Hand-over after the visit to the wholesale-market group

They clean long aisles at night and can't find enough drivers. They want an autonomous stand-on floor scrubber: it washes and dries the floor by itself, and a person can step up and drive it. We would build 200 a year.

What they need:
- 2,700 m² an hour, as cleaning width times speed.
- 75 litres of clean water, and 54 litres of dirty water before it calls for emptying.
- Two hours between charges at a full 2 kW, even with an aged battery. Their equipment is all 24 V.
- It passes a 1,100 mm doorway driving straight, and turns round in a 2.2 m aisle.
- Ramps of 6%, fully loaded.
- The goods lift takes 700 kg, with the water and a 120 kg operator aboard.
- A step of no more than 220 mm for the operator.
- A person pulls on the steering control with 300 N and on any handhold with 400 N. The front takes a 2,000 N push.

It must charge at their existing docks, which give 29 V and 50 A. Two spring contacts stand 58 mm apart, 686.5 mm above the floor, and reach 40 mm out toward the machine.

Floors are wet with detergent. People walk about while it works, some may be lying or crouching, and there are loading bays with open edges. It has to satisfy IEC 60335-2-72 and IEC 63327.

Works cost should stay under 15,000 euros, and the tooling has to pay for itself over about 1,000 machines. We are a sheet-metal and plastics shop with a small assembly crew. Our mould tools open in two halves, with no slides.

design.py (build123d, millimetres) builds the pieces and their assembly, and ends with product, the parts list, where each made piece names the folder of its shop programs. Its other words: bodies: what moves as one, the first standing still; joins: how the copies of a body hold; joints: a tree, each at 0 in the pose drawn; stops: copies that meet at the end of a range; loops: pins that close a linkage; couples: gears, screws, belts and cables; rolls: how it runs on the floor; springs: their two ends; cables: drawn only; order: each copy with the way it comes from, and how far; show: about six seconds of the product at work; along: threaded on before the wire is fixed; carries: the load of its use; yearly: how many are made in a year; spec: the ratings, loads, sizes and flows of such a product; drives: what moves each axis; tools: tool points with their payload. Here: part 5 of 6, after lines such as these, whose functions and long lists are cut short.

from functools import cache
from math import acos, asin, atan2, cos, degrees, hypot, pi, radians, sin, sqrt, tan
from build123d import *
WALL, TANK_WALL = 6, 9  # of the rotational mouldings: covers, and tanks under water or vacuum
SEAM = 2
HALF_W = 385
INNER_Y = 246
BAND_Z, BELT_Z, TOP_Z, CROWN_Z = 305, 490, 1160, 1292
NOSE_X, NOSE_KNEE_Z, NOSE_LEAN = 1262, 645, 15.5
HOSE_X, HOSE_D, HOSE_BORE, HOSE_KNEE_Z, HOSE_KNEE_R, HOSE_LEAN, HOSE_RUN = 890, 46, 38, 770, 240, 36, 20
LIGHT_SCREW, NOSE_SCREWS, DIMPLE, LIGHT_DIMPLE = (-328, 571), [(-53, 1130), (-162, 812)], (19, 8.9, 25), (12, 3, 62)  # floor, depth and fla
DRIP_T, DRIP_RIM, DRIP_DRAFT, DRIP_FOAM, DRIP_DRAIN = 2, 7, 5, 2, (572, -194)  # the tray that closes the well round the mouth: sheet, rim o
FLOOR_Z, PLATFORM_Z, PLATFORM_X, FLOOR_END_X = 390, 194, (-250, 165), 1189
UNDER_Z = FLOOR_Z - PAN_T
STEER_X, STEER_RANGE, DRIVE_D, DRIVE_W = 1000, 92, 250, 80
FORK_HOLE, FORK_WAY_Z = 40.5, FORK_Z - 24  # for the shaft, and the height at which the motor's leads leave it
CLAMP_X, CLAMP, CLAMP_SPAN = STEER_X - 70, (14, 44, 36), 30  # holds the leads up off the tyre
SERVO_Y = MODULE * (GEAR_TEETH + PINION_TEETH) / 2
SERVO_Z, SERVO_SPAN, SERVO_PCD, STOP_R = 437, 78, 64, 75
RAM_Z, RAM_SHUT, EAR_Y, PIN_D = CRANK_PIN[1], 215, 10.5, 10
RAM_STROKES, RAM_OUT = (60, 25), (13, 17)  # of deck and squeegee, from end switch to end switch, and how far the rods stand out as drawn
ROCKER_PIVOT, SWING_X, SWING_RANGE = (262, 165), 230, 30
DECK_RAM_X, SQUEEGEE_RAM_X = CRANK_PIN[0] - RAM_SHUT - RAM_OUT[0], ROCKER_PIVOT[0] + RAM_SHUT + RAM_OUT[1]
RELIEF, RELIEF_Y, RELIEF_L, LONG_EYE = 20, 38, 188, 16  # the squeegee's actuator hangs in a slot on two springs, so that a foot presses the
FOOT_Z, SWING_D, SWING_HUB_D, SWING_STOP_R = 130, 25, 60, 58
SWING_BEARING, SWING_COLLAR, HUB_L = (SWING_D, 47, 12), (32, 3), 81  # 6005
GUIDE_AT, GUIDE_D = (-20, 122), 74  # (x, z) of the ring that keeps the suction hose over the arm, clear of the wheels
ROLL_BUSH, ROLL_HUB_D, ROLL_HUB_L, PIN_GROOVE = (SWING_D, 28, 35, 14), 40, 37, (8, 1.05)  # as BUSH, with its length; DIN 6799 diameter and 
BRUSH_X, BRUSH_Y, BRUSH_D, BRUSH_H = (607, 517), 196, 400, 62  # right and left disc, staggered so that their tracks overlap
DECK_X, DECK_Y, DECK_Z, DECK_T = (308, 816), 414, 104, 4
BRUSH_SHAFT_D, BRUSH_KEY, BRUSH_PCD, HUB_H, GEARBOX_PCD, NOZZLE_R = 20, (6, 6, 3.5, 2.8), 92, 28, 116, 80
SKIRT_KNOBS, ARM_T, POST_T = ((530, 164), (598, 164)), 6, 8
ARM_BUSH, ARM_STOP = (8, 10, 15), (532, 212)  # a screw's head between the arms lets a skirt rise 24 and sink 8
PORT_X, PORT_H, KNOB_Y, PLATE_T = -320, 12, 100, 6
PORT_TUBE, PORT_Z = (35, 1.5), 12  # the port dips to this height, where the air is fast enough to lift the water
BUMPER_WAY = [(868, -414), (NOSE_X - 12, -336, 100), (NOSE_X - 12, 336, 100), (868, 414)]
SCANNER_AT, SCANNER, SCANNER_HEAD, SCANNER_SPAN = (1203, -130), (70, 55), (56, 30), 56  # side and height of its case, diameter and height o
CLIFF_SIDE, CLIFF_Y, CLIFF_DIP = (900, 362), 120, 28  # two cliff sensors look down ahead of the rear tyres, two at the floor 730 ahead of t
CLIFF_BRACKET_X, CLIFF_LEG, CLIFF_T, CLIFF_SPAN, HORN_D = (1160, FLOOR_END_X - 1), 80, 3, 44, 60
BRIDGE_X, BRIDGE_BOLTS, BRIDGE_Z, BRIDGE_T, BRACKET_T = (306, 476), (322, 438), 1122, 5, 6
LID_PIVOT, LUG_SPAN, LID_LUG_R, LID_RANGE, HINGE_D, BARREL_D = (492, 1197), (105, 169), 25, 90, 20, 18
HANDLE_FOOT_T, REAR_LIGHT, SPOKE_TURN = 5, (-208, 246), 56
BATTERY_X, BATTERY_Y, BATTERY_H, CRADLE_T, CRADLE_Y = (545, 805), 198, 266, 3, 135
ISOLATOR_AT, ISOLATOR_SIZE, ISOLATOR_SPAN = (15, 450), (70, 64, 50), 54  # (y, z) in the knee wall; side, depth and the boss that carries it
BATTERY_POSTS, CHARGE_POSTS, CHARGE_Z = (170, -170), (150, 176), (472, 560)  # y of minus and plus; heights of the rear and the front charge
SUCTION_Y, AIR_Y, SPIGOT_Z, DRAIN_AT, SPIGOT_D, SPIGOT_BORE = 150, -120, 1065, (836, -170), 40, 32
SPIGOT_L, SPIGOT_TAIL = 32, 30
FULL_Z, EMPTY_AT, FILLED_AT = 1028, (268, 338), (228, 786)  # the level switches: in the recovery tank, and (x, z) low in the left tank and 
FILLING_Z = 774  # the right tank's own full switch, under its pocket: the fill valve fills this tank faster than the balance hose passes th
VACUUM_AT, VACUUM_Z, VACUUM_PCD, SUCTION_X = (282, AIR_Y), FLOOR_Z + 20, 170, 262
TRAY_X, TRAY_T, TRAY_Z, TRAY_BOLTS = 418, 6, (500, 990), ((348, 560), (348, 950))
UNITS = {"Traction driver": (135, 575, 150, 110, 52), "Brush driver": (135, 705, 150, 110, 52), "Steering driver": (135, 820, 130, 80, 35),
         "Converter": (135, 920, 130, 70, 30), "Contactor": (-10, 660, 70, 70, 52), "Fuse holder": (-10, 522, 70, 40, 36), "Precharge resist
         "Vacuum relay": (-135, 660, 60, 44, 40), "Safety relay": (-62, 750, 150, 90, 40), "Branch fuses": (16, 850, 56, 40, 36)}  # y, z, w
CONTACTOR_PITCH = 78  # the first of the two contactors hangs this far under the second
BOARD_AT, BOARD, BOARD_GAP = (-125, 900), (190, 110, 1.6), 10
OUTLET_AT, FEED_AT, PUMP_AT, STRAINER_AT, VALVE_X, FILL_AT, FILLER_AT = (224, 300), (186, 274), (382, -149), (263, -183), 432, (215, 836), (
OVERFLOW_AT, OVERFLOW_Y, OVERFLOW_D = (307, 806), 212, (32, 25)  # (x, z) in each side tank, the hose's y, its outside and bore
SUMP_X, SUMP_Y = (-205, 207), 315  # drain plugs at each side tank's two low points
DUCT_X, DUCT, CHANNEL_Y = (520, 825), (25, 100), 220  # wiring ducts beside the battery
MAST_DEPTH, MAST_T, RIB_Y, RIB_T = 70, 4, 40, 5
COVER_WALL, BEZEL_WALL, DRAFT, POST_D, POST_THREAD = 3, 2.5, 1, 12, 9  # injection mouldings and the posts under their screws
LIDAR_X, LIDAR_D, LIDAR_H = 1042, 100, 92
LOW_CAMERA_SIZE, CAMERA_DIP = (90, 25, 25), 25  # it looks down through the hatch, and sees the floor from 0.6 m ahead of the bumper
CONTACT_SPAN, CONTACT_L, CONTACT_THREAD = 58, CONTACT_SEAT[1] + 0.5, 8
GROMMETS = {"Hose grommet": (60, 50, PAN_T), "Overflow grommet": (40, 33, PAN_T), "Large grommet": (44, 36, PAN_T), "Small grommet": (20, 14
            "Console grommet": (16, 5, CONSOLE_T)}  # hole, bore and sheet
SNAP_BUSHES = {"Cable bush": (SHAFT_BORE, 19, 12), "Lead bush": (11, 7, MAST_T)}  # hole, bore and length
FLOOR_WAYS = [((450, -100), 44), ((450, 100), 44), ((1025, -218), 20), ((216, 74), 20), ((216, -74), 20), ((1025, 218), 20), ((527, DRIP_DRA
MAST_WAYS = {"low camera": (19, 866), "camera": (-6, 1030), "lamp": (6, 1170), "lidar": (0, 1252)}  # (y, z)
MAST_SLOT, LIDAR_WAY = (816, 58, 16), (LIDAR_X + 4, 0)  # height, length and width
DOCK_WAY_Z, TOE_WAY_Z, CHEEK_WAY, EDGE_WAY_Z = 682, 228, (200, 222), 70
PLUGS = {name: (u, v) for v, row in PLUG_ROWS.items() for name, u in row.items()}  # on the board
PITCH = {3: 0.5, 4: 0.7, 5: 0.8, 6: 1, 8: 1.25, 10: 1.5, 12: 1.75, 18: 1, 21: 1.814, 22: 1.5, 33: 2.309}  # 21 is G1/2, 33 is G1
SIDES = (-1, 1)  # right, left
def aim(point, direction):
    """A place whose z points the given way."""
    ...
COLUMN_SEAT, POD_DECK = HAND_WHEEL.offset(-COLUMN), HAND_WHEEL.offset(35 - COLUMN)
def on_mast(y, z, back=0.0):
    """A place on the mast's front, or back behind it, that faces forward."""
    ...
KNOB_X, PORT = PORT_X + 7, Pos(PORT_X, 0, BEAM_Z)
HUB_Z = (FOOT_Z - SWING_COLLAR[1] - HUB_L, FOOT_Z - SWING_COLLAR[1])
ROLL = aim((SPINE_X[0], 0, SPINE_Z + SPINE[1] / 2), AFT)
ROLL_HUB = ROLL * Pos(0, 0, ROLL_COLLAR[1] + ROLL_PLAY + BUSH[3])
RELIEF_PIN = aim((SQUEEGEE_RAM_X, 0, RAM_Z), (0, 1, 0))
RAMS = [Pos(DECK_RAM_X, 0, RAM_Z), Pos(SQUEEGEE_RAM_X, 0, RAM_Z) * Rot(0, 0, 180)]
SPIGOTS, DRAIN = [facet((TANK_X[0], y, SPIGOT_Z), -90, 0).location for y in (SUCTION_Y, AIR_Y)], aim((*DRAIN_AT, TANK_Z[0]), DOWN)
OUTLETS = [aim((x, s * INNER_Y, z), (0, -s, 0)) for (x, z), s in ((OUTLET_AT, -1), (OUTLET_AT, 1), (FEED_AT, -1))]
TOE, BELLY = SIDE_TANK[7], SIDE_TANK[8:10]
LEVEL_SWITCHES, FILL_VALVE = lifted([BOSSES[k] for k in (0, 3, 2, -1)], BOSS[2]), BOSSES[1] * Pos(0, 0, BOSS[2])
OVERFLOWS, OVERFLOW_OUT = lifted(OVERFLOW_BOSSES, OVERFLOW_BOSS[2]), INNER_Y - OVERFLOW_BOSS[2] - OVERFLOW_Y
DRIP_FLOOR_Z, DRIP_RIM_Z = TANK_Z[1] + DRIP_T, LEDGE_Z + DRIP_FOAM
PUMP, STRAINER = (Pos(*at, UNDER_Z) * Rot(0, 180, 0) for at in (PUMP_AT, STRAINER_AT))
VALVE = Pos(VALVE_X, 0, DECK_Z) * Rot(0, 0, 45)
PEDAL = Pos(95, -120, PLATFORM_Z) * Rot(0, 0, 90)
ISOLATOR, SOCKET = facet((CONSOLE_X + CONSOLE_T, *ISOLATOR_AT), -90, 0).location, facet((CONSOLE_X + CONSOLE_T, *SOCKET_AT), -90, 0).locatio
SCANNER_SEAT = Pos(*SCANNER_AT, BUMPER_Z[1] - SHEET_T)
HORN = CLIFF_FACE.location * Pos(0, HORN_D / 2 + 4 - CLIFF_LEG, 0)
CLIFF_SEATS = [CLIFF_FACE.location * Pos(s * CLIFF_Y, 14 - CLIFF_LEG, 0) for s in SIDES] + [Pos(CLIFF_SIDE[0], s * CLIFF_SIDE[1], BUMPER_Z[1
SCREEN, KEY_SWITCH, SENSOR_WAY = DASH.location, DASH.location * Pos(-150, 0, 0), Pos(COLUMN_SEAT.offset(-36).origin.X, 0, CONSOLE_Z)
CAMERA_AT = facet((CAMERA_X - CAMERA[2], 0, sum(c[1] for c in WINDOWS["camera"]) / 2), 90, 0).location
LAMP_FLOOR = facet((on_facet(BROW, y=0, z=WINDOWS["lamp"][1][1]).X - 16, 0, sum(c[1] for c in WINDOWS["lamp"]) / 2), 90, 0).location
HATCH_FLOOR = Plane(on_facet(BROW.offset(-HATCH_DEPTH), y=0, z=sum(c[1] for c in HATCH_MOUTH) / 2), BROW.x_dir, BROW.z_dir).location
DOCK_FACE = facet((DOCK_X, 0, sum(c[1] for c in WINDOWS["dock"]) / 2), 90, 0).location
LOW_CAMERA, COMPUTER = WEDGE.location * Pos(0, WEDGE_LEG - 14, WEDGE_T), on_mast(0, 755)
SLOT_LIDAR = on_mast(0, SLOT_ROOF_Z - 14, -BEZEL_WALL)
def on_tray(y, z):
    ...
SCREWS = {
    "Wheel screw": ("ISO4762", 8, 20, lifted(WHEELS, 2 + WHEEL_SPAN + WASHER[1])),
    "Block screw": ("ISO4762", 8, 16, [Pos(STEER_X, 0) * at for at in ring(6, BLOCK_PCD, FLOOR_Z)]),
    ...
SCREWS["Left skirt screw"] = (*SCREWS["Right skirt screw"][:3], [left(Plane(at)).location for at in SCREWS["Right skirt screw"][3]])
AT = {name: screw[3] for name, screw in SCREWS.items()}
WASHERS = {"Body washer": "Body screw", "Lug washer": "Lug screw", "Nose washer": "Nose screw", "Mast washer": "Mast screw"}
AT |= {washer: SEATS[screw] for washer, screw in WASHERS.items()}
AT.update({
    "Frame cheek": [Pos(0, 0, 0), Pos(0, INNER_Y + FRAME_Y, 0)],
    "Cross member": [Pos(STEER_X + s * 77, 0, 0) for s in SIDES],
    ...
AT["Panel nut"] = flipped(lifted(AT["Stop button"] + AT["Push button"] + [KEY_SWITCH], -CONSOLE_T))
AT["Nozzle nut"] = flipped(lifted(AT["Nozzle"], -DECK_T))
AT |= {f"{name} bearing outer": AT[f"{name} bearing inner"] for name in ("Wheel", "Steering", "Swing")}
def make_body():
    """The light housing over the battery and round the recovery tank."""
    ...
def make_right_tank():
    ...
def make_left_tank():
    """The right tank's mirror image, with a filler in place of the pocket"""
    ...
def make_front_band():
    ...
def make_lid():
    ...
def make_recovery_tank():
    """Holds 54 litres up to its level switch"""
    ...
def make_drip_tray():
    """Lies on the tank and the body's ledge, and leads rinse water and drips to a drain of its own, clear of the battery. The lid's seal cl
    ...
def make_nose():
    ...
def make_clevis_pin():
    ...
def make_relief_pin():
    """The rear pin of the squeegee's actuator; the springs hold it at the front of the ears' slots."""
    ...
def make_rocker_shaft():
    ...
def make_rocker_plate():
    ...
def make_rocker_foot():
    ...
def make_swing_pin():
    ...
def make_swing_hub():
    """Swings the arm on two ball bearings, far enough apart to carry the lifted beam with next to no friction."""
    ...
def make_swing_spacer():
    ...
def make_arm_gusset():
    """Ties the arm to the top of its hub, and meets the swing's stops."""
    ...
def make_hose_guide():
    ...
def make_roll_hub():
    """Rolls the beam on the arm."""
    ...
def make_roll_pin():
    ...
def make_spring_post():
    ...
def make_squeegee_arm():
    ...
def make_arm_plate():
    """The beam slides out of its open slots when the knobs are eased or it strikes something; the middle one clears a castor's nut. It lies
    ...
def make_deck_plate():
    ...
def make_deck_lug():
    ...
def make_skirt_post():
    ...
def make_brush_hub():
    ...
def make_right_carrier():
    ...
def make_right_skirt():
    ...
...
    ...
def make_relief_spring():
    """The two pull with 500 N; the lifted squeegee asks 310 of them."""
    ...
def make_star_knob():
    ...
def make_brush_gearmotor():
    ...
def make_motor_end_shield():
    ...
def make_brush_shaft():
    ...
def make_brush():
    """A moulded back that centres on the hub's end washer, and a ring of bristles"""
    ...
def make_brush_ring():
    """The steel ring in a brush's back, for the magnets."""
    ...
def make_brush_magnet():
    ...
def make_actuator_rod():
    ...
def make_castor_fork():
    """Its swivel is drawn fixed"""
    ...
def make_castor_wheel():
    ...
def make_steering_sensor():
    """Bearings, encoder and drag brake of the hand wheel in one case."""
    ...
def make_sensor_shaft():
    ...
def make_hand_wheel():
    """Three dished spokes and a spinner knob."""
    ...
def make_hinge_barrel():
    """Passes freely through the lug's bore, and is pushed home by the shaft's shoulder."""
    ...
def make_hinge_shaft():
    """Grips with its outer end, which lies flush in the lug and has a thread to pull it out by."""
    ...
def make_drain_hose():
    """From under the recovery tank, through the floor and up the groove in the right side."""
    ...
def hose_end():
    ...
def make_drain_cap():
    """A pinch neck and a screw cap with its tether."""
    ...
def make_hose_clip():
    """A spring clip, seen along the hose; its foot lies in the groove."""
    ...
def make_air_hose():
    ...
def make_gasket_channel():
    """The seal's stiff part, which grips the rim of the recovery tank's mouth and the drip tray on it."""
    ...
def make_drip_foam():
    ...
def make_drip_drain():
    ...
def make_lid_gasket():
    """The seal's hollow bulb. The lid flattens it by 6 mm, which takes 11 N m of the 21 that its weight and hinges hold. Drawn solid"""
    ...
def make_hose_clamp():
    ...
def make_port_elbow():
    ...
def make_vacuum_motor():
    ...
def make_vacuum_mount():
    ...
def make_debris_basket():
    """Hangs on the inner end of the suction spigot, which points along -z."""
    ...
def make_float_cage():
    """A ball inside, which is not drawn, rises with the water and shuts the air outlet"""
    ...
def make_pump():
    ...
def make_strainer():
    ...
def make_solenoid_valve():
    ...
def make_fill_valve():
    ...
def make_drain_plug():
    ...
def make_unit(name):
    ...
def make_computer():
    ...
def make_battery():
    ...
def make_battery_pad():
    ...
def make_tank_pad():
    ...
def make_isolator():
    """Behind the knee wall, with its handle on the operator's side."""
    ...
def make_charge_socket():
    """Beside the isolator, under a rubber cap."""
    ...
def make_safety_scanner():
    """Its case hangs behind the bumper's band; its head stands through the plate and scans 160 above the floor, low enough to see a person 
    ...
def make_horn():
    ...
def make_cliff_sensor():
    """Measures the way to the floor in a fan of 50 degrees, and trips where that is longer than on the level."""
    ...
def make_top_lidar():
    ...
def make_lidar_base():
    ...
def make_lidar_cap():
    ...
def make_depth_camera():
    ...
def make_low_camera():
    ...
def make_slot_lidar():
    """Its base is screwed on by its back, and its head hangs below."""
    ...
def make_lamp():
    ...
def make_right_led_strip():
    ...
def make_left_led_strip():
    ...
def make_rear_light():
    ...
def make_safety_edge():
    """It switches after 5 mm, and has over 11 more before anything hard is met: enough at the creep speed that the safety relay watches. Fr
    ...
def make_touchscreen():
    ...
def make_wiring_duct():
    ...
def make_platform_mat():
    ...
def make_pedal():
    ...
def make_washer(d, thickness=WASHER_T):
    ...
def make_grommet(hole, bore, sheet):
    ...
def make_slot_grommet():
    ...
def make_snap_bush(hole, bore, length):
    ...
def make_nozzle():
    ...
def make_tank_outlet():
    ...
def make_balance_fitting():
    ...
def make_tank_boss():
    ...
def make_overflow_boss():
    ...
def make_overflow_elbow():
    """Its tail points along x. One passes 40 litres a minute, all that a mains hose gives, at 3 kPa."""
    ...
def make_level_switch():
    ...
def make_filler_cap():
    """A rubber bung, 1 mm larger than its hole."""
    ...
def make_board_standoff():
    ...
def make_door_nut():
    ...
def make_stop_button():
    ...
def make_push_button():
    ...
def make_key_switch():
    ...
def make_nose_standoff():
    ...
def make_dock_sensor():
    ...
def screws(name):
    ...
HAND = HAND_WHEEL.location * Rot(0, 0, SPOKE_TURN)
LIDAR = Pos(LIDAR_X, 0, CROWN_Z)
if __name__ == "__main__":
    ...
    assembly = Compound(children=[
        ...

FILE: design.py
        RAMS[1] * Pos(RAM_SHUT + RAM_OUT[1], 0, 0) * make_actuator_rod(),  # Short actuator rod-1
        *[at * make_clevis_pin() for at in AT["Clevis pin"]],  # Clevis pin
        RELIEF_PIN * make_relief_pin(),  # Relief pin-1
        *[at * make_relief_spring() for at in AT["Relief spring"]],  # Relief spring
        *[at * make_clip(8, 16.3, 1) for at in AT["Pin clip"]],  # Pin clip
        aim((ROCKER_PIVOT[0], 0, ROCKER_PIVOT[1]), (0, 1, 0)) * make_rocker_shaft(),  # Rocker shaft-1
        *[at * make_rocker_plate() for at in AT["Rocker plate"]],  # Rocker plate
        Location() * make_rocker_foot(),  # Rocker foot-1
        Pos(SWING_X, 0, 0) * make_swing_pin(),  # Swing pin-1
        Pos(SWING_X, 0, HUB_Z[0]) * make_swing_hub(),  # Swing hub-1

        *[at * make_bearing_ring(SWING_D, 33, SWING_BEARING[2]) for at in AT["Swing bearing inner"]],  # Swing bearing inner
        *[at * make_bearing_ring(33.2, *SWING_BEARING[1:]) for at in AT["Swing bearing outer"]],  # Swing bearing outer
        Pos(SWING_X, 0, HUB_Z[0] + SWING_BEARING[2]) * make_swing_spacer(),  # Swing spacer-1
        Location() * make_arm_gusset(),  # Arm gusset-1
        Location() * make_hose_guide(),  # Hose guide-1
        ROLL_HUB * make_roll_hub(),  # Roll hub-1
        *[at * make_bush(*ROLL_BUSH) for at in AT["Roll bush"]],  # Roll bush
        Location() * make_squeegee_arm(),  # Squeegee arm-1
        ROLL * make_roll_pin(),  # Roll pin-1
        *[at * make_spring_post() for at in AT["Spring post"]],  # Spring post
        *[at * make_centring_spring() for at in AT["Centring spring"]],  # Centring spring
        Location() * make_arm_plate(),  # Arm plate-1
        Location() * make_deck_plate(),  # Deck plate-1
        *[at * make_deck_lug() for at in AT["Deck lug"]],  # Deck lug
        *[at * make_skirt_post() for at in AT["Skirt post"]],  # Skirt post
        *[at * make_brush_gearmotor() for at in AT["Brush gearmotor"]],  # Brush gearmotor
        *[at * make_motor_end_shield() for at in AT["Motor end shield"]],  # Motor end shield
        *[at * make_brush_shaft() for at in AT["Brush shaft"]],  # Brush shaft
        *[at * make_brush_hub() for at in AT["Brush hub"]],  # Brush hub
        *[at * make_brush_magnet() for at in AT["Brush magnet"]],  # Brush magnet
        *[at * make_brush() for at in AT["Brush"]],  # Brush
        *[at * make_brush_ring() for at in AT["Brush ring"]],  # Brush ring
        *[at * make_nozzle() for at in AT["Nozzle"]],  # Nozzle
        *[at * make_nut(12, 18, 6) for at in AT["Nozzle nut"]],  # Nozzle nut
        VALVE * make_solenoid_valve(),  # Solenoid valve-1
        *[at * make_skirt_arm() for at in AT["Skirt arm"]],  # Skirt arm
        *[at * make_skirt_bracket() for at in AT["Skirt bracket"]],  # Skirt bracket
        *[at * make_bush(*ARM_BUSH, ARM_T) for at in AT["Arm bush"]],  # Arm bush
        *[at * make_shoulder_screw(ARM_BUSH[0], 8, 6) for at in AT["Arm screw"]],  # Arm screw
        Location() * make_right_carrier(),  # Right carrier-1
        Location() * make_right_skirt(),  # Right skirt-1
        Location() * make_right_strap(),  # Right strap-1
        Location() * make_left_carrier(),  # Left carrier-1
        Location() * make_left_skirt(),  # Left skirt-1
        Location() * make_left_strap(),  # Left strap-1
        *[at * make_star_knob() for at in AT["Star knob"]],  # Star knob
        Location() * make_beam_top(),  # Beam top-1
        Location() * make_front_wall(),  # Front wall-1
        Location() * make_rear_wall(),  # Rear wall-1
        Pos(PORT_X, 0, PORT_Z) * make_suction_port(),  # Suction port-1
        Location() * make_front_blade(),  # Front blade-1
        Location() * make_rear_blade(),  # Rear blade-1
        *[at * make_end_plug() for at in AT["End plug"]],  # End plug
        Location() * make_front_strap(),  # Front strap-1
        Location() * make_rear_strap(),  # Rear strap-1
        *[at * make_end_roller() for at in AT["End roller"]],  # End roller
        *[at * make_shoulder_screw(10, 25, 8) for at in AT["Roller screw"]],  # Roller screw
        *[at * make_castor_fork() for at in AT["Castor fork"]],  # Castor fork
        *[at * make_castor_wheel() for at in AT["Castor wheel"]],  # Castor wheel
        *[at * make_nut(8, 13, 4) for at in AT["Castor nut"]],  # Castor nut
        PORT * Pos(0, 0, 2) * make_port_elbow(),  # Port elbow-1
        Location() * make_bumper_band(),  # Bumper band-1
        Location() * make_bumper_plate(),  # Bumper plate-1
        *[at * make_bumper_post() for at in AT["Bumper post"]],  # Bumper post
        *[at * make_post_foot() for at in AT["Post foot"]],  # Post foot
        *[at * make_nut(8, 13, 6.8, 2.4) for at in AT["Foot nut"]],  # Foot nut
        Location() * make_bumper_strip(),  # Bumper strip-1
        Location() * make_safety_edge(),  # Safety edge-1
        *[at * make_cliff_sensor() for at in AT["Cliff sensor"]],  # Cliff sensor
        SCANNER_SEAT * make_safety_scanner(),  # Safety scanner-1
        Location() * make_cliff_bracket(),  # Cliff bracket-1
        HORN * make_horn(),  # Horn-1
        Location() * make_right_tank(),  # Right tank-1
        Location() * make_left_tank(),  # Left tank-1
        Location() * make_front_band(),  # Front band-1
        *[at * make_insert() for at in AT["Insert"]],  # Insert
        *[at * make_handle() for at in AT["Handle"]],  # Handle
        *[at * make_handle_foot() for at in AT["Handle foot"]],  # Handle foot
        *[at * make_rear_light() for at in AT["Rear light"]],  # Rear light
        OUTLETS[2] * make_tank_outlet(),  # Tank outlet-1
        *[at * make_balance_fitting() for at in AT["Balance fitting"]],  # Balance fitting
        *[at * make_tank_boss() for at in AT["Tank boss"]],  # Tank boss
        *[at * make_overflow_boss() for at in AT["Overflow boss"]],  # Overflow boss
        *[at * make_overflow_elbow() for at in AT["Overflow elbow"]],  # Overflow elbow
        *[at * make_level_switch() for at in AT["Level switch"]],  # Level switch
        FILL_VALVE * make_fill_valve(),  # Fill valve-1
        *[at * make_drain_plug() for at in AT["Drain plug"]],  # Drain plug
        Pos(*FILLER_AT, TOP_Z - SEAM) * make_filler_cap(),  # Filler cap-1
        PUMP * make_pump(),  # Pump-1
        STRAINER * Rot(0, 0, 90) * make_strainer(),  # Strainer-1
        Location() * make_battery(),  # Battery-1
        *[at * make_cradle() for at in AT["Cradle"]],  # Cradle
        Location() * make_tank_seat(),  # Tank seat-1
        *[at * make_battery_pad() for at in AT["Battery pad"]],  # Battery pad
        *[at * make_tank_pad() for at in AT["Tank pad"]],  # Tank pad
        ISOLATOR * make_isolator(),  # Isolator-1
        SOCKET * make_charge_socket(),  # Charge socket-1
        Location() * make_body(),  # Body-1
        Location() * make_recovery_tank(),  # Recovery tank-1
        *[at * make_tank_spigot() for at in AT["Tank spigot"]],  # Tank spigot
        DRAIN * make_drain_spigot(),  # Drain spigot-1
        SPIGOTS[0] * make_debris_basket(),  # Debris basket-1
        SPIGOTS[1] * make_float_cage(),  # Float cage-1
        Location() * make_lid_gasket(),  # Lid gasket-1
        Location() * make_gasket_channel(),  # Gasket channel-1
        Location() * make_drip_tray(),  # Drip tray-1
        Location() * make_drip_foam(),  # Drip foam-1
        Pos(*DRIP_DRAIN, DRIP_FLOOR_Z) * make_drip_drain(),  # Drip drain-1
        Location() * make_drain_hose(),  # Drain hose-1
        hose_end().location * make_drain_cap(),  # Drain cap-1
        hose_end().offset(-18).location * make_hose_clip(),  # Hose clip-1
        *[at * make_vacuum_mount() for at in AT["Vacuum mount"]],  # Vacuum mount
        Pos(*VACUUM_AT, VACUUM_Z) * make_vacuum_motor(),  # Vacuum motor-1
        Location() * make_air_hose(),  # Air hose-1
        *[at * make_hose_clamp() for at in AT["Hose clamp"]],  # Hose clamp
        *[at * make_wiring_duct() for at in AT["Wiring duct"]],  # Wiring duct
        Location() * make_electrics_tray(),  # Electrics tray-1
        on_tray(*UNITS["Traction driver"][:2]) * make_unit("Traction driver"),  # Traction driver-1
        on_tray(*UNITS["Brush driver"][:2]) * make_unit("Brush driver"),  # Brush driver-1
        on_tray(*UNITS["Steering driver"][:2]) * make_unit("Steering driver"),  # Steering driver-1
        on_tray(*UNITS["Converter"][:2]) * make_unit("Converter"),  # Converter-1
        *[at * make_unit("Contactor") for at in AT["Contactor"]],  # Contactor
        on_tray(*UNITS["Precharge resistor"][:2]) * make_unit("Precharge resistor"),  # Precharge resistor-1
        on_tray(*UNITS["Fuse holder"][:2]) * make_unit("Fuse holder"),  # Fuse holder-1
        on_tray(*UNITS["Vacuum relay"][:2]) * make_unit("Vacuum relay"),  # Vacuum relay-1
        on_tray(*UNITS["Safety relay"][:2]) * make_unit("Safety relay"),  # Safety relay-1
        on_tray(*UNITS["Branch fuses"][:2]) * make_unit("Branch fuses"),  # Branch fuses-1
        *[at * make_board_standoff() for at in AT["Board standoff"]],  # Board standoff
        on_tray(*BOARD_AT) * Pos(0, 0, BOARD_GAP) * make_control_board(),  # Control board-1
        Location() * make_console_bridge(),  # Console bridge-1
        Location() * make_console(),  # Console-1
        Location() * make_column_bracket(),  # Column bracket-1
        aim((LID_PIVOT[0], 0, LID_PIVOT[1]), (0, 1, 0)) * make_hinge_tube(),  # Hinge tube-1
        *[at * make_pod_post() for at in AT["Pod post"]],  # Pod post
        *[at * make_door_nut() for at in AT["Door nut"]],  # Door nut
        Location() * make_door(),  # Door-1
        *[at * make_door_baffle() for at in AT["Door baffle"]],  # Door baffle
        SCREEN * make_touchscreen(),  # Touchscreen-1
        *[at * make_nut(4, 7, 3.2, 1.8) for at in AT["Screen nut"]],  # Screen nut
        *[at * make_stop_button() for at in AT["Stop button"]],  # Stop button
        *[at * make_push_button() for at in AT["Push button"]],  # Push button
        KEY_SWITCH * make_key_switch(),  # Key switch-1
        COLUMN_SEAT.location * make_steering_sensor(),  # Steering sensor-1
        HAND * Rot(180, 0, 0) * make_sensor_shaft(),  # Sensor shaft-1
        Location() * make_console_pod(),  # Console pod-1
        HAND * make_hand_wheel(),  # Hand wheel-1
        Location() * make_platform_mat(),  # Platform mat-1
        PEDAL * make_pedal(),  # Pedal-1
        Location() * make_lid(),  # Lid-1
        *[at * make_lid_lug() for at in AT["Lid lug"]],  # Lid lug
        *[at * make_washer(8) for at in AT["Lug washer"]],  # Lug washer
        *[at * make_washer(8) for at in AT["Body washer"]],  # Body washer
        *[at * make_washer(6) for at in AT["Nose washer"]],  # Nose washer
        *[at * make_washer(8) for at in AT["Mast washer"]],  # Mast washer
        *[at * make_washer(5, 1) for at in AT["Contact washer"]],  # Contact washer
        *[at * make_nut(22, 27, 4) for at in AT["Panel nut"]],  # Panel nut
        *[at * make_grommet(*GROMMETS["Hose grommet"]) for at in AT["Hose grommet"]],  # Hose grommet
        *[at * make_grommet(*GROMMETS["Overflow grommet"]) for at in AT["Overflow grommet"]],  # Overflow grommet
        *[at * make_slot_grommet() for at in AT["Slot grommet"]],  # Slot grommet
        *[at * make_snap_bush(*SNAP_BUSHES["Cable bush"]) for at in AT["Cable bush"]],  # Cable bush
        *[at * make_snap_bush(*SNAP_BUSHES["Lead bush"]) for at in AT["Lead bush"]],  # Lead bush
        *[at * make_grommet(*GROMMETS["Large grommet"]) for at in AT["Large grommet"]],  # Large grommet
        *[at * make_grommet(*GROMMETS["Small grommet"]) for at in AT["Small grommet"]],  # Small grommet
        *[at * make_grommet(*GROMMETS["Mast grommet"]) for at in AT["Mast grommet"]],  # Mast grommet
        *[at * make_grommet(*GROMMETS["Console grommet"]) for at in AT["Console grommet"]],  # Console grommet
        *[at * make_hinge_barrel() for at in AT["Hinge barrel"]],  # Hinge barrel
        *[at * make_hinge_shaft() for at in AT["Hinge shaft"]],  # Hinge shaft
        Location() * make_mast(),  # Mast-1
        *[at * make_mast_rib() for at in AT["Mast rib"]],  # Mast rib
        *[at * make_crown_post() for at in AT["Crown post"]],  # Crown post
        *[at * make_nose_standoff() for at in AT["Nose standoff"]],  # Nose standoff
        Location() * make_lamp_housing(),  # Lamp housing-1
        LAMP_FLOOR * make_lamp(),  # Lamp-1
        Location() * make_camera_pod(),  # Camera pod-1
        CAMERA_AT * make_depth_camera(),  # Depth camera-1
        Location() * make_hatch(),  # Hatch-1
        HATCH_FLOOR * make_hatch_window(),  # Hatch window-1
        LOW_CAMERA * make_low_camera(),  # Low camera-1
        Location() * make_camera_wedge(),  # Camera wedge-1
        COMPUTER * make_computer(),  # Computer-1
        Location() * make_dock_block(),  # Dock block-1
        *[at * make_charge_contact() for at in AT["Charge contact"]],  # Charge contact
        DOCK_FACE * make_dock_sensor(),  # Dock sensor-1
        DOCK_FACE * Pos(0, 0, -BEZEL_WALL - 4) * make_nut(18, 24, 4),  # Sensor nut-1
        Location() * make_slot_liner(),  # Slot liner-1
        SLOT_LIDAR * make_slot_lidar(),  # Slot lidar-1
        Location() * make_slot_visor(),  # Slot visor-1
        Location() * make_nose(),  # Nose-1
        Location() * make_right_lens(),  # Right lens-1
        Location() * make_left_lens(),  # Left lens-1
        Location() * make_right_led_strip(),  # Right LED strip-1
        Location() * make_left_led_strip(),  # Left LED strip-1
        Location() * make_crown(),  # Crown-1
        LIDAR * make_lidar_base(),  # Lidar base-1
        LIDAR * make_top_lidar(),  # Top lidar-1
        LIDAR * Pos(0, 0, LIDAR_H - 10) * make_lidar_cap(),  # Lidar cap-1
        *screws("Wheel screw"),  # Wheel screw
        *screws("Block screw"),  # Block screw
        *screws("Steering stop"),  # Steering stop
        *screws("Gear stop"),  # Gear stop
        *screws("Drive screw"),  # Drive screw
        *screws("Servo screw"),  # Servo screw
        *screws("Pinion screw"),  # Pinion screw
        *screws("Bracket screw"),  # Bracket screw
        *screws("Swing stop"),  # Swing stop
        *screws("Swing screw"),  # Swing screw
        *screws("Gearbox screw"),  # Gearbox screw
        *screws("Hub screw"),  # Hub screw
        *screws("Brush lug"),  # Brush lug
        *screws("Valve screw"),  # Valve screw
        *screws("Right skirt screw"),  # Right skirt screw
        *screws("Front blade screw"),  # Front blade screw
        *screws("Rear blade screw"),  # Rear blade screw
        *screws("Bumper screw"),  # Bumper screw
        *screws("Post screw"),  # Post screw
        *screws("Foot screw"),  # Foot screw
        *screws("Tank screw"),  # Tank screw
        *screws("Bridge screw"),  # Bridge screw
        *screws("Tray screw"),  # Tray screw
        *screws("Body screw"),  # Body screw
        *screws("Handle screw"),  # Handle screw
        *screws("Lug screw"),  # Lug screw
        *screws("Cradle screw"),  # Cradle screw
        *screws("Pump screw"),  # Pump screw
        *screws("Vacuum screw"),  # Vacuum screw
        *screws("Unit screw"),  # Unit screw
        *screws("Board screw"),  # Board screw
        *screws("Console screw"),  # Console screw
        *screws("Door screw"),  # Door screw
        *screws("Column screw"),  # Column screw
        *screws("Hand wheel screw"),  # Hand wheel screw
        *screws("Pod screw"),  # Pod screw
        *screws("Pedal screw"),  # Pedal screw
        *screws("Mast screw"),  # Mast screw
        *screws("Standoff screw"),  # Standoff screw
        *screws("Bezel screw"),  # Bezel screw
        *screws("Camera screw"),  # Camera screw
        *screws("Low camera screw"),  # Low camera screw
        *screws("Contact screw"),  # Contact screw
        *screws("Slot lidar screw"),  # Slot lidar screw
        *screws("Computer screw"),  # Computer screw
        *screws("Lidar screw"),  # Lidar screw
        *screws("Nose screw"),  # Nose screw
        *screws("Light screw"),  # Light screw
        *screws("Marker screw"),  # Marker screw
        *screws("Crown screw"),  # Crown screw
        *screws("Left skirt screw"),  # Left skirt screw
        *screws("Roll screw"),  # Roll screw
        *screws("Clamp screw"),  # Clamp screw
        *screws("Cliff screw"),  # Cliff screw
        *screws("Scanner screw"),  # Scanner screw
        *screws("Isolator screw"),  # Isolator screw
        *screws("Body peg"),  # Body peg
        *screws("Wedge screw"),  # Wedge screw
        *screws("Cliff bracket screw"),  # Cliff bracket screw
        *screws("Seat screw"),  # Seat screw
        *screws("Skirt stop"),  # Skirt stop
    ])


# ================================================================ cables and hoses
def to(x=None, y=None, z=None, on=None):
    """A move of a cable's run: the coordinates that change, and the body that carries it from there."""
    return {"x": x, "y": y, "z": z, "on": on}


def run(d, colour, start, *moves, on="frame"):
    """A cable from corner to corner, bent to a little over three diameters at each."""
    corners = [(on, Vector(start))]
    for move in moves:
        body, last = corners[-1]
        if isinstance(move, dict):
            corners.append((move["on"] or body, Vector([old if move[axis] is None else move[axis] for axis, old in zip("xyz", last)])))
        else:
            corners.append((body, Vector(move)))
    ways = [(b - a).normalized() for (_, a), (_, b) in zip(corners, corners[1:])]
    through = [(*corners[0], ways[0])]
    for (body, point), a, b in zip(corners[1:], ways, ways[1:]):
        reach = BEND * d * tan(radians(a.get_angle(b)) / 2)
        through += [(body, point - a * reach, a), (body, point + b * reach, b)] if reach > 0.1 else [(body, point, a)]
    through.append((*corners[-1], ways[-1]))
    return {"d": d, "finish": f"{colour} rubber", "through": [[body, [round(v, 2) for v in point], [round(v, 4) for v in way]] for body, point, way in through]}


def terminal(name, y, lower=0):
    _, z, _, height, depth = UNITS[name]
    return TRAY_X - depth, y, z - height / 2 + 8 - lower


def plug(name, aside=0.0):
    u, v = PLUGS[name]
    return (on_tray(*BOARD_AT) * Pos(u + aside, v, BOARD_GAP + BOARD[2])).position


def spot(place, x=0.0, y=0.0, z=0.0):
    return (place * Pos(x, y, z)).position


def through_mast(y, z, outward=True):
    """The corners behind and before a hole in the mast."""
    corners = [on_mast(y, z, BEHIND).position, on_mast(y, z, -20).position]
    return corners if outward else corners[::-1]


def from_computer(y):
    """From a socket on the computer's upper side, through the slot to the back of the mast."""
    return [spot(COMPUTER, y, 42, 20), *through_mast(y, MAST_SLOT[0], False)]


def under_computer(y):
    return spot(COMPUTER, y, -62, 20), spot(COMPUTER, y, -42, 20)


BEND, BEHIND, POST_Z, CORE_GAP = 3.1, MAST_T + 13, FLOOR_Z + 50, 3.6
(RIGHT_X, RIGHT_Y), (LEFT_X, LEFT_Y), (EDGE_X, EDGE_Y), (TOE_X, TOE_Y) = (way[0] for way in FLOOR_WAYS[:4])
ELBOW = PORT * Pos(HOSE_D / 2 + 1, 0, PORT_H + HOSE_D / 2 + 1)


def past_balance_hose(x):
    return to(z=UNDER_Z - 16), to(x=x - 15, z=UNDER_Z - 44)


def rear_light_lead(s):
    """Out through the cheek, and back between it and the tyre."""
    (x, z), (way_x, way_z), low = REAR_LIGHT, CHEEK_WAY, TOE[1] - 5
    return (*past_balance_hose(way_x + 15), to(z=322), to(y=s * 215), to(z=way_z), to(y=s * (INNER_Y + 14)), to(x=way_x - 60, z=low), to(x=x + 30), to(x=SUMP_X[0] - 28, y=s * 288),
            to(y=s * (HALF_W + 4)), to(z=z - 21))


def traction_lead(d, *signs, start=()):
    """One of the four leads that lie side by side down the steering shaft, through the fork's clamp and round behind the tyre."""
    u, v, w = (CORE_GAP * sign for sign in signs)
    start = start or (Vector(terminal("Traction driver", 190 + v)) + Vector(0, 0, w), to(x=326 + u))
    return run(d, "orange", *start, to(z=450 + w), to(x=410 + u), to(x=500 + u, y=CHANNEL_Y + v), to(x=870 + u), to(y=v, z=520 + w),
               to(x=STEER_X + u), to(z=FORK_WAY_Z + w, on="fork"), to(x=CLAMP_X - 50 + u), to(z=214 + w), to(y=-70 + v), to(x=CLAMP_X + 25 + u, y=-147 + v), to(x=STEER_X + u), to(z=DRIVE_D / 2 + 58))


def to_front(s, u, v):
    """Across the floor, along a duct and to its front grommet; u and v part the leads of one side."""
    return to(z=408 + u), to(x=404 - u + s * v), to(y=-s * EDGE_Y + s * v), to(x=EDGE_X + u)


def from_relay(y):
    return terminal("Safety relay", y), to(x=303)


# Rails
#   24 V, 150 A fuse: battery > isolator > fuse holder > two contactors in series > traction (90 A peak) and brush (2 x 60 A peak) drivers, 25 mm2
#     The first closes first, and 4.7 ohms across the second charge the drivers' capacitors with 5.5 A at most; a welded one shows on its mirror contact, and bars the next start
#   24 V, branch fuses after the contactors: 30 A > vacuum relay > vacuum motor, 20 A > steering driver, 4 and 6 mm2; 10 A > the board's drive supply, 1.25 mm2
#     On the board 7.5 A > actuators, and behind it 2 A > pump, and 0.5 A each > valve and vacuum relay's coil; 0.75 mm2
#   24 V, 10 A fuse: fuse holder > the board's supply > key switch > converter, 1.25 mm2
#     On the board 2 A > safety relay with its sensors, the coils and the brake, and 0.5 A each > screen, rear lights, horn and the board's own 5 V and 3.3 V; 0.75 mm2, signals 0.22 mm2
#   12 V, 12 A: converter > computer, which feeds lidars, cameras, dock sensor and front lights
#   Charging, 29 V, 50 A: dock contacts, and the socket in the knee wall > one each of the battery's two fused charge ports, which are dead until they sense a charger
# Drivers and inputs
#   Wheel motor: traction driver, three cores of 10 mm2 through the steering shaft; beside them the lead of brake and encoder, which goes to the safety relay. Their lugs and plug go on afterwards
#     A lead from the relay to the traction driver hands the encoder's signals on, and brings back the driver's call to release the brake
#   Servo and its encoder: steering driver. Brush motors and Hall sensors: brush driver, a cable of 3 x 6 mm2 each
#   Both actuators: H-bridges of the board; each runs from end switch to end switch. Pump, valve, vacuum relay, rear lights and horn: its low-side switches
#   The pedal's two channels, mat, horn button, level switches and hand wheel encoder: its inputs. A pedal channel that is open, or differs from the other, stops the machine
#   The horn sounds before a start, in reverse, and when either solution tank is full: their two switches lie in parallel
#   CAN: computer - board - steering driver - brush driver - traction driver
# Stop circuit: the safety relay feeds the brake, reads the wheel's speed and direction, and holds the torque-off inputs of all three drivers
#   Stop buttons: torque off, brake closed, both contactors open, so that all six drives, pump and valve lose their supply
#   Scanner, safety edge and the four cliff sensors: torque off and brake closed; the contactors stay in
#   The relay picks the scanner's field by the speed: 700 mm ahead of the edge up to 1.1 m/s, 120 up to 0.3 m/s, and none at the creep of 0.08 m/s, while the board asks to dock
#   After a trip it lets the machine steer and back away at creep speed, at the board's request or while the dash button is held; in reverse it never allows more
cables = [
    # power
    run(10, "red", (BATTERY_X[0] - 16, BATTERY_POSTS[1], POST_Z), to(x=495), to(y=ISOLATOR_AT[0] + 17), to(x=spot(ISOLATOR, z=-ISOLATOR_SIZE[1]).X)),
    run(10, "red", spot(ISOLATOR, 17, POST_Z - ISOLATOR_AT[1], -ISOLATOR_SIZE[1]), to(x=345), to(y=-25, z=510), terminal("Fuse holder", -25)),
    run(10, "red", terminal("Fuse holder", 12), to(x=328), to(y=-32, z=555), terminal("Contactor", -32, CONTACTOR_PITCH)),
    run(10, "red", terminal("Contactor", 12, CONTACTOR_PITCH), to(x=333), to(z=633), terminal("Contactor", 12)),
    run(10, "red", terminal("Contactor", -20), to(x=315), to(y=76), to(z=528), terminal("Traction driver", 76)),
    run(3.5, "red", terminal("Precharge resistor", -96), to(x=374), to(y=-66), to(x=362, z=574), to(y=-40), to(y=-18, x=338), to(y=4), to(z=555), terminal("Contactor", 4, CONTACTOR_PITCH)),
    run(3.5, "red", terminal("Precharge resistor", -108), to(x=378), to(z=624), to(y=-78), to(x=345), to(y=-37), to(z=637), terminal("Contactor", -37, -4)),
    run(10, "black", (BATTERY_X[0] - 16, BATTERY_POSTS[0], POST_Z), to(x=330), to(z=528), terminal("Traction driver", BATTERY_POSTS[0])),
    *[run(10, colour, terminal("Traction driver", y), to(x=334), to(z=658), terminal("Brush driver", y)) for colour, y in (("red", 92), ("black", 150))],
    run(6, "red", terminal("Contactor", -30), to(x=326), to(z=660), to(y=8, z=690), to(z=838), terminal("Branch fuses", 8)),
    run(5, "red", terminal("Branch fuses", 18), to(x=340), to(z=800), to(y=-119), to(z=646), terminal("Vacuum relay", -119)),
    run(6, "red", terminal("Branch fuses", 28), to(x=344), to(y=102), to(z=788), terminal("Steering driver", 102)),
    run(6, "black", terminal("Brush driver", 139), to(x=344), to(z=788), terminal("Steering driver", 139)),
    run(5, "red", terminal("Vacuum relay", -147), to(x=325), to(z=VACUUM_Z + 160)),
    run(5, "black", terminal("Brush driver", 164), to(x=290), to(z=692), to(y=-70), to(z=VACUUM_Z + 160)),
    run(3.5, "red", terminal("Fuse holder", -9), to(x=360), to(y=-44, z=530), to(x=330), to(z=590), to(y=plug("supply", 2).Y), to(z=plug("supply").Z), plug("supply", 2)),
    run(3.5, "red", terminal("Branch fuses", -2), to(x=356), to(y=plug("drive supply", 4).Y, z=plug("drive supply").Z), plug("drive supply", 4)),
    *[run(3.5, "black", terminal("Steering driver", y), to(x=366), to(z=plug(name).Z), to(y=plug(name, pin).Y), plug(name, pin)) for name, pin, y in (("supply", -2, 163), ("drive supply", -4, 152))],
    *[run(7, colour, spot(contact, z=-CONTACT_L - 6), to(x=1222), (1200, s * 22, DOCK_WAY_Z), to(x=1150), to(z=CHARGE_Z[1]), to(x=900 + 15 * s), to(y=y), to(x=BATTERY_X[1] + 12))
      for colour, s, contact, y in zip(("black", "red"), SIDES, AT["Charge contact"], CHARGE_POSTS)],
    *[run(7, colour, spot(SOCKET, -8 * s, 0, -36), to(x=340), to(x=440, y=y), to(x=500, z=CHARGE_Z[0]), to(x=BATTERY_X[0] - 12)) for colour, s, y in zip(("black", "red"), SIDES, CHARGE_POSTS)],
    # motors
    traction_lead(7, 1, 1, 1), traction_lead(7, 1, -1, -1), traction_lead(7, -1, 1, -1),

    traction_lead(6, -1, -1, 1, start=(terminal("Safety relay", 1), to(x=313), to(z=672), to(y=60), to(x=326 - CORE_GAP, y=110), to(y=190 - CORE_GAP))),
    run(5, "grey", terminal("Safety relay", -91), to(x=312), to(z=745), to(x=295, y=-20), to(y=138), to(z=528), terminal("Traction driver", 138)),
    run(8, "orange", terminal("Steering driver", 188), to(x=310), to(z=425), to(x=410), to(x=500, y=CHANNEL_Y), to(x=880), to(x=940, y=195), to(x=STEER_X), to(z=SERVO_Z + 210), to(y=SERVO_Y + 28)),
    run(14, "orange", terminal("Brush driver", 76), to(x=298), to(z=478), to(x=RIGHT_X, y=RIGHT_Y + 9), to(z=UNDER_Z - 10), to(z=200, on="deck"), to(x=BRUSH_X[0] - 58), to(y=50 - BRUSH_Y)),
    run(14, "orange", terminal("Brush driver", 126), to(x=298), to(z=470), to(x=LEFT_X, y=LEFT_Y), to(z=UNDER_Z - 10), to(z=200, on="deck"), to(x=BRUSH_X[1] + 58), to(y=BRUSH_Y - 50)),
    run(5, "black", plug("deck"), to(x=368), to(z=462), to(x=RIGHT_X + 12, y=RIGHT_Y - 2), to(z=325), to(y=-44), to(x=DECK_RAM_X + 41, on="deck actuator"), to(y=-22)),
    run(5, "black", plug("squeegee"), to(x=368), to(z=448), to(x=RIGHT_X - 8, y=RIGHT_Y - 11), to(z=330), to(y=-84), to(x=SQUEEGEE_RAM_X - 41 - LONG_EYE, y=-52, on="squeegee actuator"), to(y=-22)),
    run(4, "black", plug("pump"), to(x=368), to(z=436), to(x=RIGHT_X - 13, y=RIGHT_Y + 2), to(z=UNDER_Z - 36), to(x=PUMP_AT[0] + 40, y=-70), to(x=PUMP_AT[0]), to(y=PUMP_AT[1] + 55)),
    run(4, "black", plug("valve"), to(x=368), to(z=452), to(x=RIGHT_X + 3, y=RIGHT_Y - 13), to(z=UNDER_Z - 10), to(z=260), to(x=VALVE_X, y=-70, z=DECK_Z + 52, on="deck"), to(y=-15)),
    run(4, "black", plug("vacuum"), to(x=362), to(z=646), terminal("Vacuum relay", plug("vacuum").Y)),
    # stop circuit
    run(5, "yellow", plug("safety"), to(x=348), to(y=-122), to(z=713), terminal("Safety relay", -122)),
    *[run(4, "yellow", terminal("Safety relay", y), to(x=x), to(z=633 - lower), terminal("Contactor", y, lower)) for y, x, lower in ((-9, 352, 0), (-4, 344, CONTACTOR_PITCH))],
    run(5, "yellow", terminal("Safety relay", -108), to(x=357), to(z=682), to(y=-95), to(x=337), to(y=50), to(x=343, z=600), to(y=160), to(z=528), terminal("Traction driver", 160)),
    run(4, "yellow", terminal("Traction driver", 200), to(x=350), to(z=658), terminal("Brush driver", 200)),
    run(4, "yellow", terminal("Brush driver", 175), to(x=350), to(z=788), terminal("Steering driver", 175)),
    run(4, "yellow", terminal("Safety relay", -57), to(x=312), to(z=1040), to(x=270, z=1060), to(y=-92), to(x=262), to(y=AT["Stop button"][0].position.Y), spot(AT["Stop button"][0], z=-38)),
    run(4, "yellow", terminal("Safety relay", -51), to(x=312), to(z=1085), to(y=AT["Stop button"][1].position.Y), to(x=sum(BRIDGE_BOLTS) / 2), spot(AT["Stop button"][1], z=-38)),
    run(4, "yellow", terminal("Safety relay", -63), to(x=318), to(z=1093), to(y=200), to(z=1058), to(x=273), spot(AT["Push button"][0], z=-36)),
    run(4, "black", *from_relay(-45), *to_front(-1, -3, 3), to(z=160), to(x=1100), to(z=135), to(x=1225, y=EDGE_Y), to(z=EDGE_WAY_Z), to(x=BUMPER_WAY[1][0])),
    run(5, "black", *from_relay(-33), *to_front(-1, 3, -3), to(z=168), to(x=1124), to(z=118), to(x=SCANNER_AT[0]), to(y=SCANNER_AT[1] - SCANNER[0] / 2)),
    *[run(4, "black", *from_relay(y), *to_front(s, 3, 3), to(z=spot(seat, z=17).Z), to(x=spot(seat, z=17).X), to(y=s * (CLIFF_Y + 16))) for y, s, seat in zip((-39, -15), SIDES, CLIFF_SEATS)],
    *[run(4, "black", *from_relay(y), *to_front(s, -3, -3), to(z=162), to(x=1088), to(z=126), to(y=s * 300), to(x=CLIFF_SIDE[0]), to(y=s * (CLIFF_SIDE[1] - 16))) for y, s in zip((-27, -21), SIDES)],
    # controls, switches and rear lights
    run(5, "grey", plug("key"), to(x=385), to(z=1064), to(x=298), to(y=KEY_SWITCH.position.Y), spot(KEY_SWITCH, z=-36)),
    run(5, "grey", plug("screen"), to(x=376), to(z=975), to(y=-80, z=1010), to(z=1076), spot(SCREEN, 60, 0, -58), spot(SCREEN, 60, 0, -26)),
    run(4, "grey", plug("hand wheel"), to(x=385), to(z=1110), to(x=SENSOR_WAY.position.X, y=0), COLUMN_SEAT.offset(-36).origin),
    run(4, "grey", plug("pedal"), to(x=358), to(z=610), to(y=-56, z=580), to(z=445), to(x=270), to(x=TOE_X + 3, y=-TOE_Y - 2), *past_balance_hose(TOE_X + 5), to(z=TOE_WAY_Z), to(x=180, y=-84), to(x=PEDAL.position.X + 45)),
    run(4, "grey", plug("mat"), to(x=324), to(y=62), to(z=445), to(x=TOE_X, y=TOE_Y - 3), *past_balance_hose(TOE_X + 5), to(z=TOE_WAY_Z), to(x=180, y=84), to(x=150), to(z=PLATFORM_Z + 2.1), to(x=30)),
    run(4, "grey", plug("clean level", 2), to(x=388), to(z=488), to(y=60), to(x=LEFT_X + 3, y=LEFT_Y + 13), to(z=EMPTY_AT[1]), to(x=EMPTY_AT[0], y=190), spot(LEVEL_SWITCHES[0], z=16)),
    run(4, "grey", plug("clean level", -2), to(x=FILLED_AT[0]), to(z=FILLED_AT[1] + 36), to(y=0, z=FILLED_AT[1]), spot(LEVEL_SWITCHES[2], z=16)),
    run(4, "grey", plug("clean level", 4), to(x=FILLED_AT[0]), to(z=FILLING_Z), spot(LEVEL_SWITCHES[3], z=16)),
    run(4, "grey", plug("horn button"), to(x=340), to(z=1100), to(y=200), spot(AT["Push button"][1], z=-56), spot(AT["Push button"][1], z=-36)),
    run(4, "black", plug("horn"), to(x=380), to(z=494), to(y=160), to(z=419), to(x=420), to(y=-EDGE_Y - 3, z=411), to(x=EDGE_X + 3), to(z=328), to(x=1110), to(x=1162, z=358), to(y=70), spot(HORN, HORN_D / 2, 0, 15)),
    run(4, "grey", plug("dirty level"), to(x=393), to(z=FULL_Z), to(y=0), spot(LEVEL_SWITCHES[1], z=16)),
    run(4, "black", plug("lights", 2), to(x=352), to(z=640), to(y=-50, z=620), to(z=435), to(x=262), to(x=TOE_X - 3, y=-TOE_Y + 2), *rear_light_lead(-1)),
    run(4, "black", plug("lights", -2), to(x=336), to(y=62), to(z=435), to(x=TOE_X, y=TOE_Y + 3), *rear_light_lead(1)),
    # bus and computer
    run(4, "violet", plug("drives"), to(x=360), to(y=85), to(z=788), terminal("Steering driver", 85)),
    run(4, "violet", terminal("Steering driver", 116), to(x=350), to(z=658), terminal("Brush driver", 116)),
    run(4, "violet", terminal("Brush driver", 109), to(x=350), to(z=528), terminal("Traction driver", 109)),
    run(5, "grey", plug("converter"), to(x=372), to(y=98), to(z=893), terminal("Converter", 98)),
    run(5, "grey", terminal("Converter", 179), to(x=314), to(z=474), to(x=410), to(x=500, y=CHANNEL_Y), to(x=1098), to(y=12), to(x=1165), on_mast(12, 690, BEHIND).position, *from_computer(12)[::-1]),
    run(4, "violet", plug("computer"), to(x=365), to(z=474), to(x=410), to(x=500, y=-CHANNEL_Y), to(x=1098), to(y=-12), to(x=1165), on_mast(-12, 690, BEHIND).position, *from_computer(-19)[::-1]),
    # sensors and front lights
    run(5, "blue", *from_computer(0), *through_mast(*MAST_WAYS["lidar"])[:1], to(x=LIDAR_WAY[0], z=MAST_WAYS["lidar"][1] + 6), to(z=CROWN_Z)),
    run(4, "black", *from_computer(6), *through_mast(*MAST_WAYS["lamp"]), spot(LAMP_FLOOR, z=-12), LAMP_FLOOR.position),
    run(4, "blue", *from_computer(-6), *through_mast(*MAST_WAYS["camera"]), spot(CAMERA_AT, z=-18), CAMERA_AT.position),
    run(4, "blue", *from_computer(19), *through_mast(*MAST_WAYS["low camera"]), spot(LOW_CAMERA, 8, -LOW_CAMERA_SIZE[1] / 2, 12)),
    run(4, "black", *from_computer(-12), on_mast(-12, 770, BEHIND).position, on_mast(0, 715, BEHIND).position, *through_mast(0, DOCK_WAY_Z), spot(DOCK_FACE, z=-26)),
    run(4, "blue", spot(SLOT_LIDAR, 0, 9, 13), to(z=646), to(y=64), *under_computer(64)),
    *[run(4, "black", (NOSE_X - WALL - 5, s * 170, LIGHT_SCREW[1]), to(x=1212), to(z=655), to(y=s * 73), *under_computer(s * 73)) for s in SIDES],
    # water: balance hose, overflows, the drip tray's drain, tank > strainer > pump > valve > both brushes; suction from the squeegee. These hoses are drawn as lines, without their cuffs and clamps
    run(25, "white", spot(OUTLETS[0], z=36), spot(OUTLETS[1], z=36)),
    *[run(OVERFLOW_D[0], "white", spot(at, 50, 0, OVERFLOW_OUT), to(z=UNDER_Z - 30)) for at in OVERFLOWS],
    run(10, "white", (*DRIP_DRAIN, DRIP_FLOOR_Z - 24), to(z=760), to(x=FLOOR_WAYS[-1][0][0], z=700), to(z=UNDER_Z - 30)),
    run(10, "white", spot(OUTLETS[2], z=30), to(y=STRAINER_AT[1]), to(z=UNDER_Z - 36), to(x=STRAINER_AT[0] - 42)),
    run(10, "white", (STRAINER_AT[0] + 42, STRAINER_AT[1], UNDER_Z - 36), to(x=PUMP_AT[0] - 48)),
    run(10, "white", (PUMP_AT[0] + 48, STRAINER_AT[1], UNDER_Z - 36), to(x=468), to(z=275), to(x=360), to(y=0, z=DECK_Z + 24, on="deck"), to(x=VALVE_X - 34)),
    *[run(10, "white", (VALVE_X, s * 34, DECK_Z + 24), to(y=s * (BRUSH_Y - NOZZLE_R)), to(x=x - 26), on="deck") for x, s in zip(BRUSH_X, SIDES)],
    # A stretch hose, which takes up the squeegee's swing
    run(HOSE_D, "black", ELBOW.position, spot(ELBOW, 80), to(x=GUIDE_AT[0] - 80, z=GUIDE_AT[1], on="squeegee arm"), to(x=GUIDE_AT[0] + 58), to(x=SUCTION_X, y=SUCTION_Y, z=185, on="frame"), to(z=SPIGOT_Z),
        spot(SPIGOTS[0], z=SPIGOT_L), on="squeegee"),
]


# ================================================================ product
LIGHT_GREY, DARK_GREY = "#c3c5c7 plastic", "#434a52 plastic"
LIGHT_PAINT, DARK_PAINT, BLACK_PAINT = "#c3c5c7 paint", "#434a52 paint", "#24272b paint"
STEEL, STAINLESS, RED, BLUE = "mild steel S235", "stainless steel 304", "#a8283c rubber", "#19c3ff plastic"
BLACK = ("Nose screw", "Light screw", "Crown screw", "Pod screw")


def made(material, finish, *names, **more):
    return {name: {"folder": name.lower().replace(" ", "_"), "material": material, "finish": finish, **more} for name in names}


def bought(what, material, finish, grams, *names, **more):
    return {name: {"bought": what, "material": material, "finish": finish, "grams": share, **more} for name, share in zip(names, grams if isinstance(grams, tuple) else [grams] * len(names))}


def threads(places, d, depth, male=False):
    return [{"male": male, "d": d, "pitch": PITCH[d], "from": list(at.position), "to": list((at * Pos(0, 0, -depth)).position)} for at in places]


def every(*names):
    """The copies of these pieces."""
    return [f"{name}-{k + 1}" for name in names for k in range(len(AT.get(name, [0])))]


def some(name, *numbers):
    return [f"{name}-{k}" for k in numbers]


def half(name, side):
    """The copies on the right (-1) or the left (1)."""
    return [copy for copy, at in zip(every(name), AT[name]) if at.position.Y * side > 0]


pieces = {
    **made(STEEL, BLACK_PAINT, "Frame pan", "Frame cheek", "Cross member", "Axle bracket", "Link hanger", "Rocker hanger", "Actuator ear", "Mast foot", "Battery stop", "Fork", "Servo bracket",
           "Deck link", "Yoke tube", "Yoke crank", "Rocker shaft", "Rocker plate", "Rocker foot", "Swing hub", "Roll hub", "Squeegee arm", "Arm gusset", "Hose guide", "Spring post", "Arm plate", "Deck plate", "Deck lug", "Skirt post",
           "Bumper band", "Bumper plate", "Bumper post", "Post foot", "Cliff bracket", "Cradle", "Tank seat", "Console bridge", "Mast", "Mast rib", "Camera wedge", "Crown post", "Handle", "Handle foot"),
    **made(STEEL, DARK_PAINT, "Console", "Column bracket", "Hinge tube", "Pod post", "Door", "Door baffle"),
    **made("structural steel S355", BLACK_PAINT, "Stub axle", "Steering shaft"),
    **made(STEEL, "zinc steel", "Wheel spacer", "Steering spacer", "Swing spacer", "Steering block"),
    **made("alloy steel 42CrMo4", "blackened steel", "Steering gear", "Steering pinion"),
    **made(STAINLESS, STAINLESS, "End washer", "Swing pin", "Roll pin", "Skirt bracket", "Skirt arm", "Right carrier", "Left carrier", "Right strap", "Left strap", "Beam top", "Front wall", "Rear wall", "Front strap", "Rear strap", "Suction port"),
    **made("stainless steel 303", STAINLESS, "Clevis pin", "Relief pin"),
    **made("aluminium A356", "#33383d paint", "Wheel hub"),
    **made("aluminium 6061-T6", "aluminium", "Brush hub"),
    **made("aluminium 5052-H32", "aluminium", "Electrics tray"),
    **made("brass C360", "nickel", "Charge contact"),
    **made("rubber NR", "#4d5152 rubber", "Tyre"),
    **made("rubber NR", RED, "Right skirt", "Left skirt", "Front blade", "Rear blade", "End plug"),
    **made("acetal (POM)", "#3d4854 plastic", "End roller"),
    **made("HDPE", DARK_GREY, "Right tank", "Left tank", "Front band", "Recovery tank", "Tank spigot", "Drain spigot"),
    **made("HDPE", LIGHT_GREY, "Body", "Nose", "Lid"),
    **made("aluminium 6063-T6", LIGHT_PAINT, "Lid lug"),
    **made("ABS", LIGHT_GREY, "Crown", "Lamp housing", "Camera pod", "Hatch", "Slot liner"),
    **made("ABS V0", "#a9abaa plastic", "Dock block"),
    **made("ABS", DARK_GREY, "Console pod", "Drip tray"),
    **made("resin", BLUE, "Right lens", "Left lens"),
    **made("acrylic", "#b7bdb4 plastic", "Hatch window"),
    **made("acrylic", "black plastic", "Slot visor"),
    **made("FR4", "green", "Control board"),
    # Screws that go into steel or aluminium without a nut or spring washer are set with thread locker
    **{name: {"bought": f"{kind} {d}x{length}" if kind == "TAPPING" else f"{kind} M{d}x{length}", "finish": "blackened steel" if name in BLACK else STAINLESS} for name, (kind, d, length, _) in SCREWS.items()},
    "Wheel bearing inner": {"bought": "BEARING 6205"}, "Wheel bearing outer": {"bought": "BEARING 6205"},
    **{washer: {"bought": f"ISO7089 M{SCREWS[screw][1]}", "finish": "blackened steel" if screw in BLACK else STAINLESS} for washer, screw in WASHERS.items()},
    "Contact washer": {"bought": "ISO7089 M5"}, "Brush magnet": {"bought": "MAGNET 15x12"},
    **{name: {"bought": nut, "finish": STAINLESS} for name, nut in (("Pivot nut", "ISO4035 M10"), ("Castor nut", "ISO4035 M8"), ("Nozzle nut", "ISO4035 M12"), ("Stop nut", "ISO7040 M8"), ("Foot nut", "ISO7040 M8"), ("Screen nut", "ISO10511 M4"))},
    "Pin clip": {"bought": "DIN6799 8"}, "Door nut": {"bought": "CLINCH M5"}, "Board standoff": {"bought": f"STANDOFF M3x{BOARD_GAP + TRAY_T}"},
    **bought("sealed ball bearing 6008-2RS", "steel", "steel", (60, 130), "Steering bearing inner", "Steering bearing outer"),
    **bought("sealed stainless ball bearing 6005-2RS", "stainless steel 420", STAINLESS, (27, 53), "Swing bearing inner", "Swing bearing outer"),
    **bought("parallel key DIN 6885 10x8x20", "steel", "steel", 11, "Gear key"),
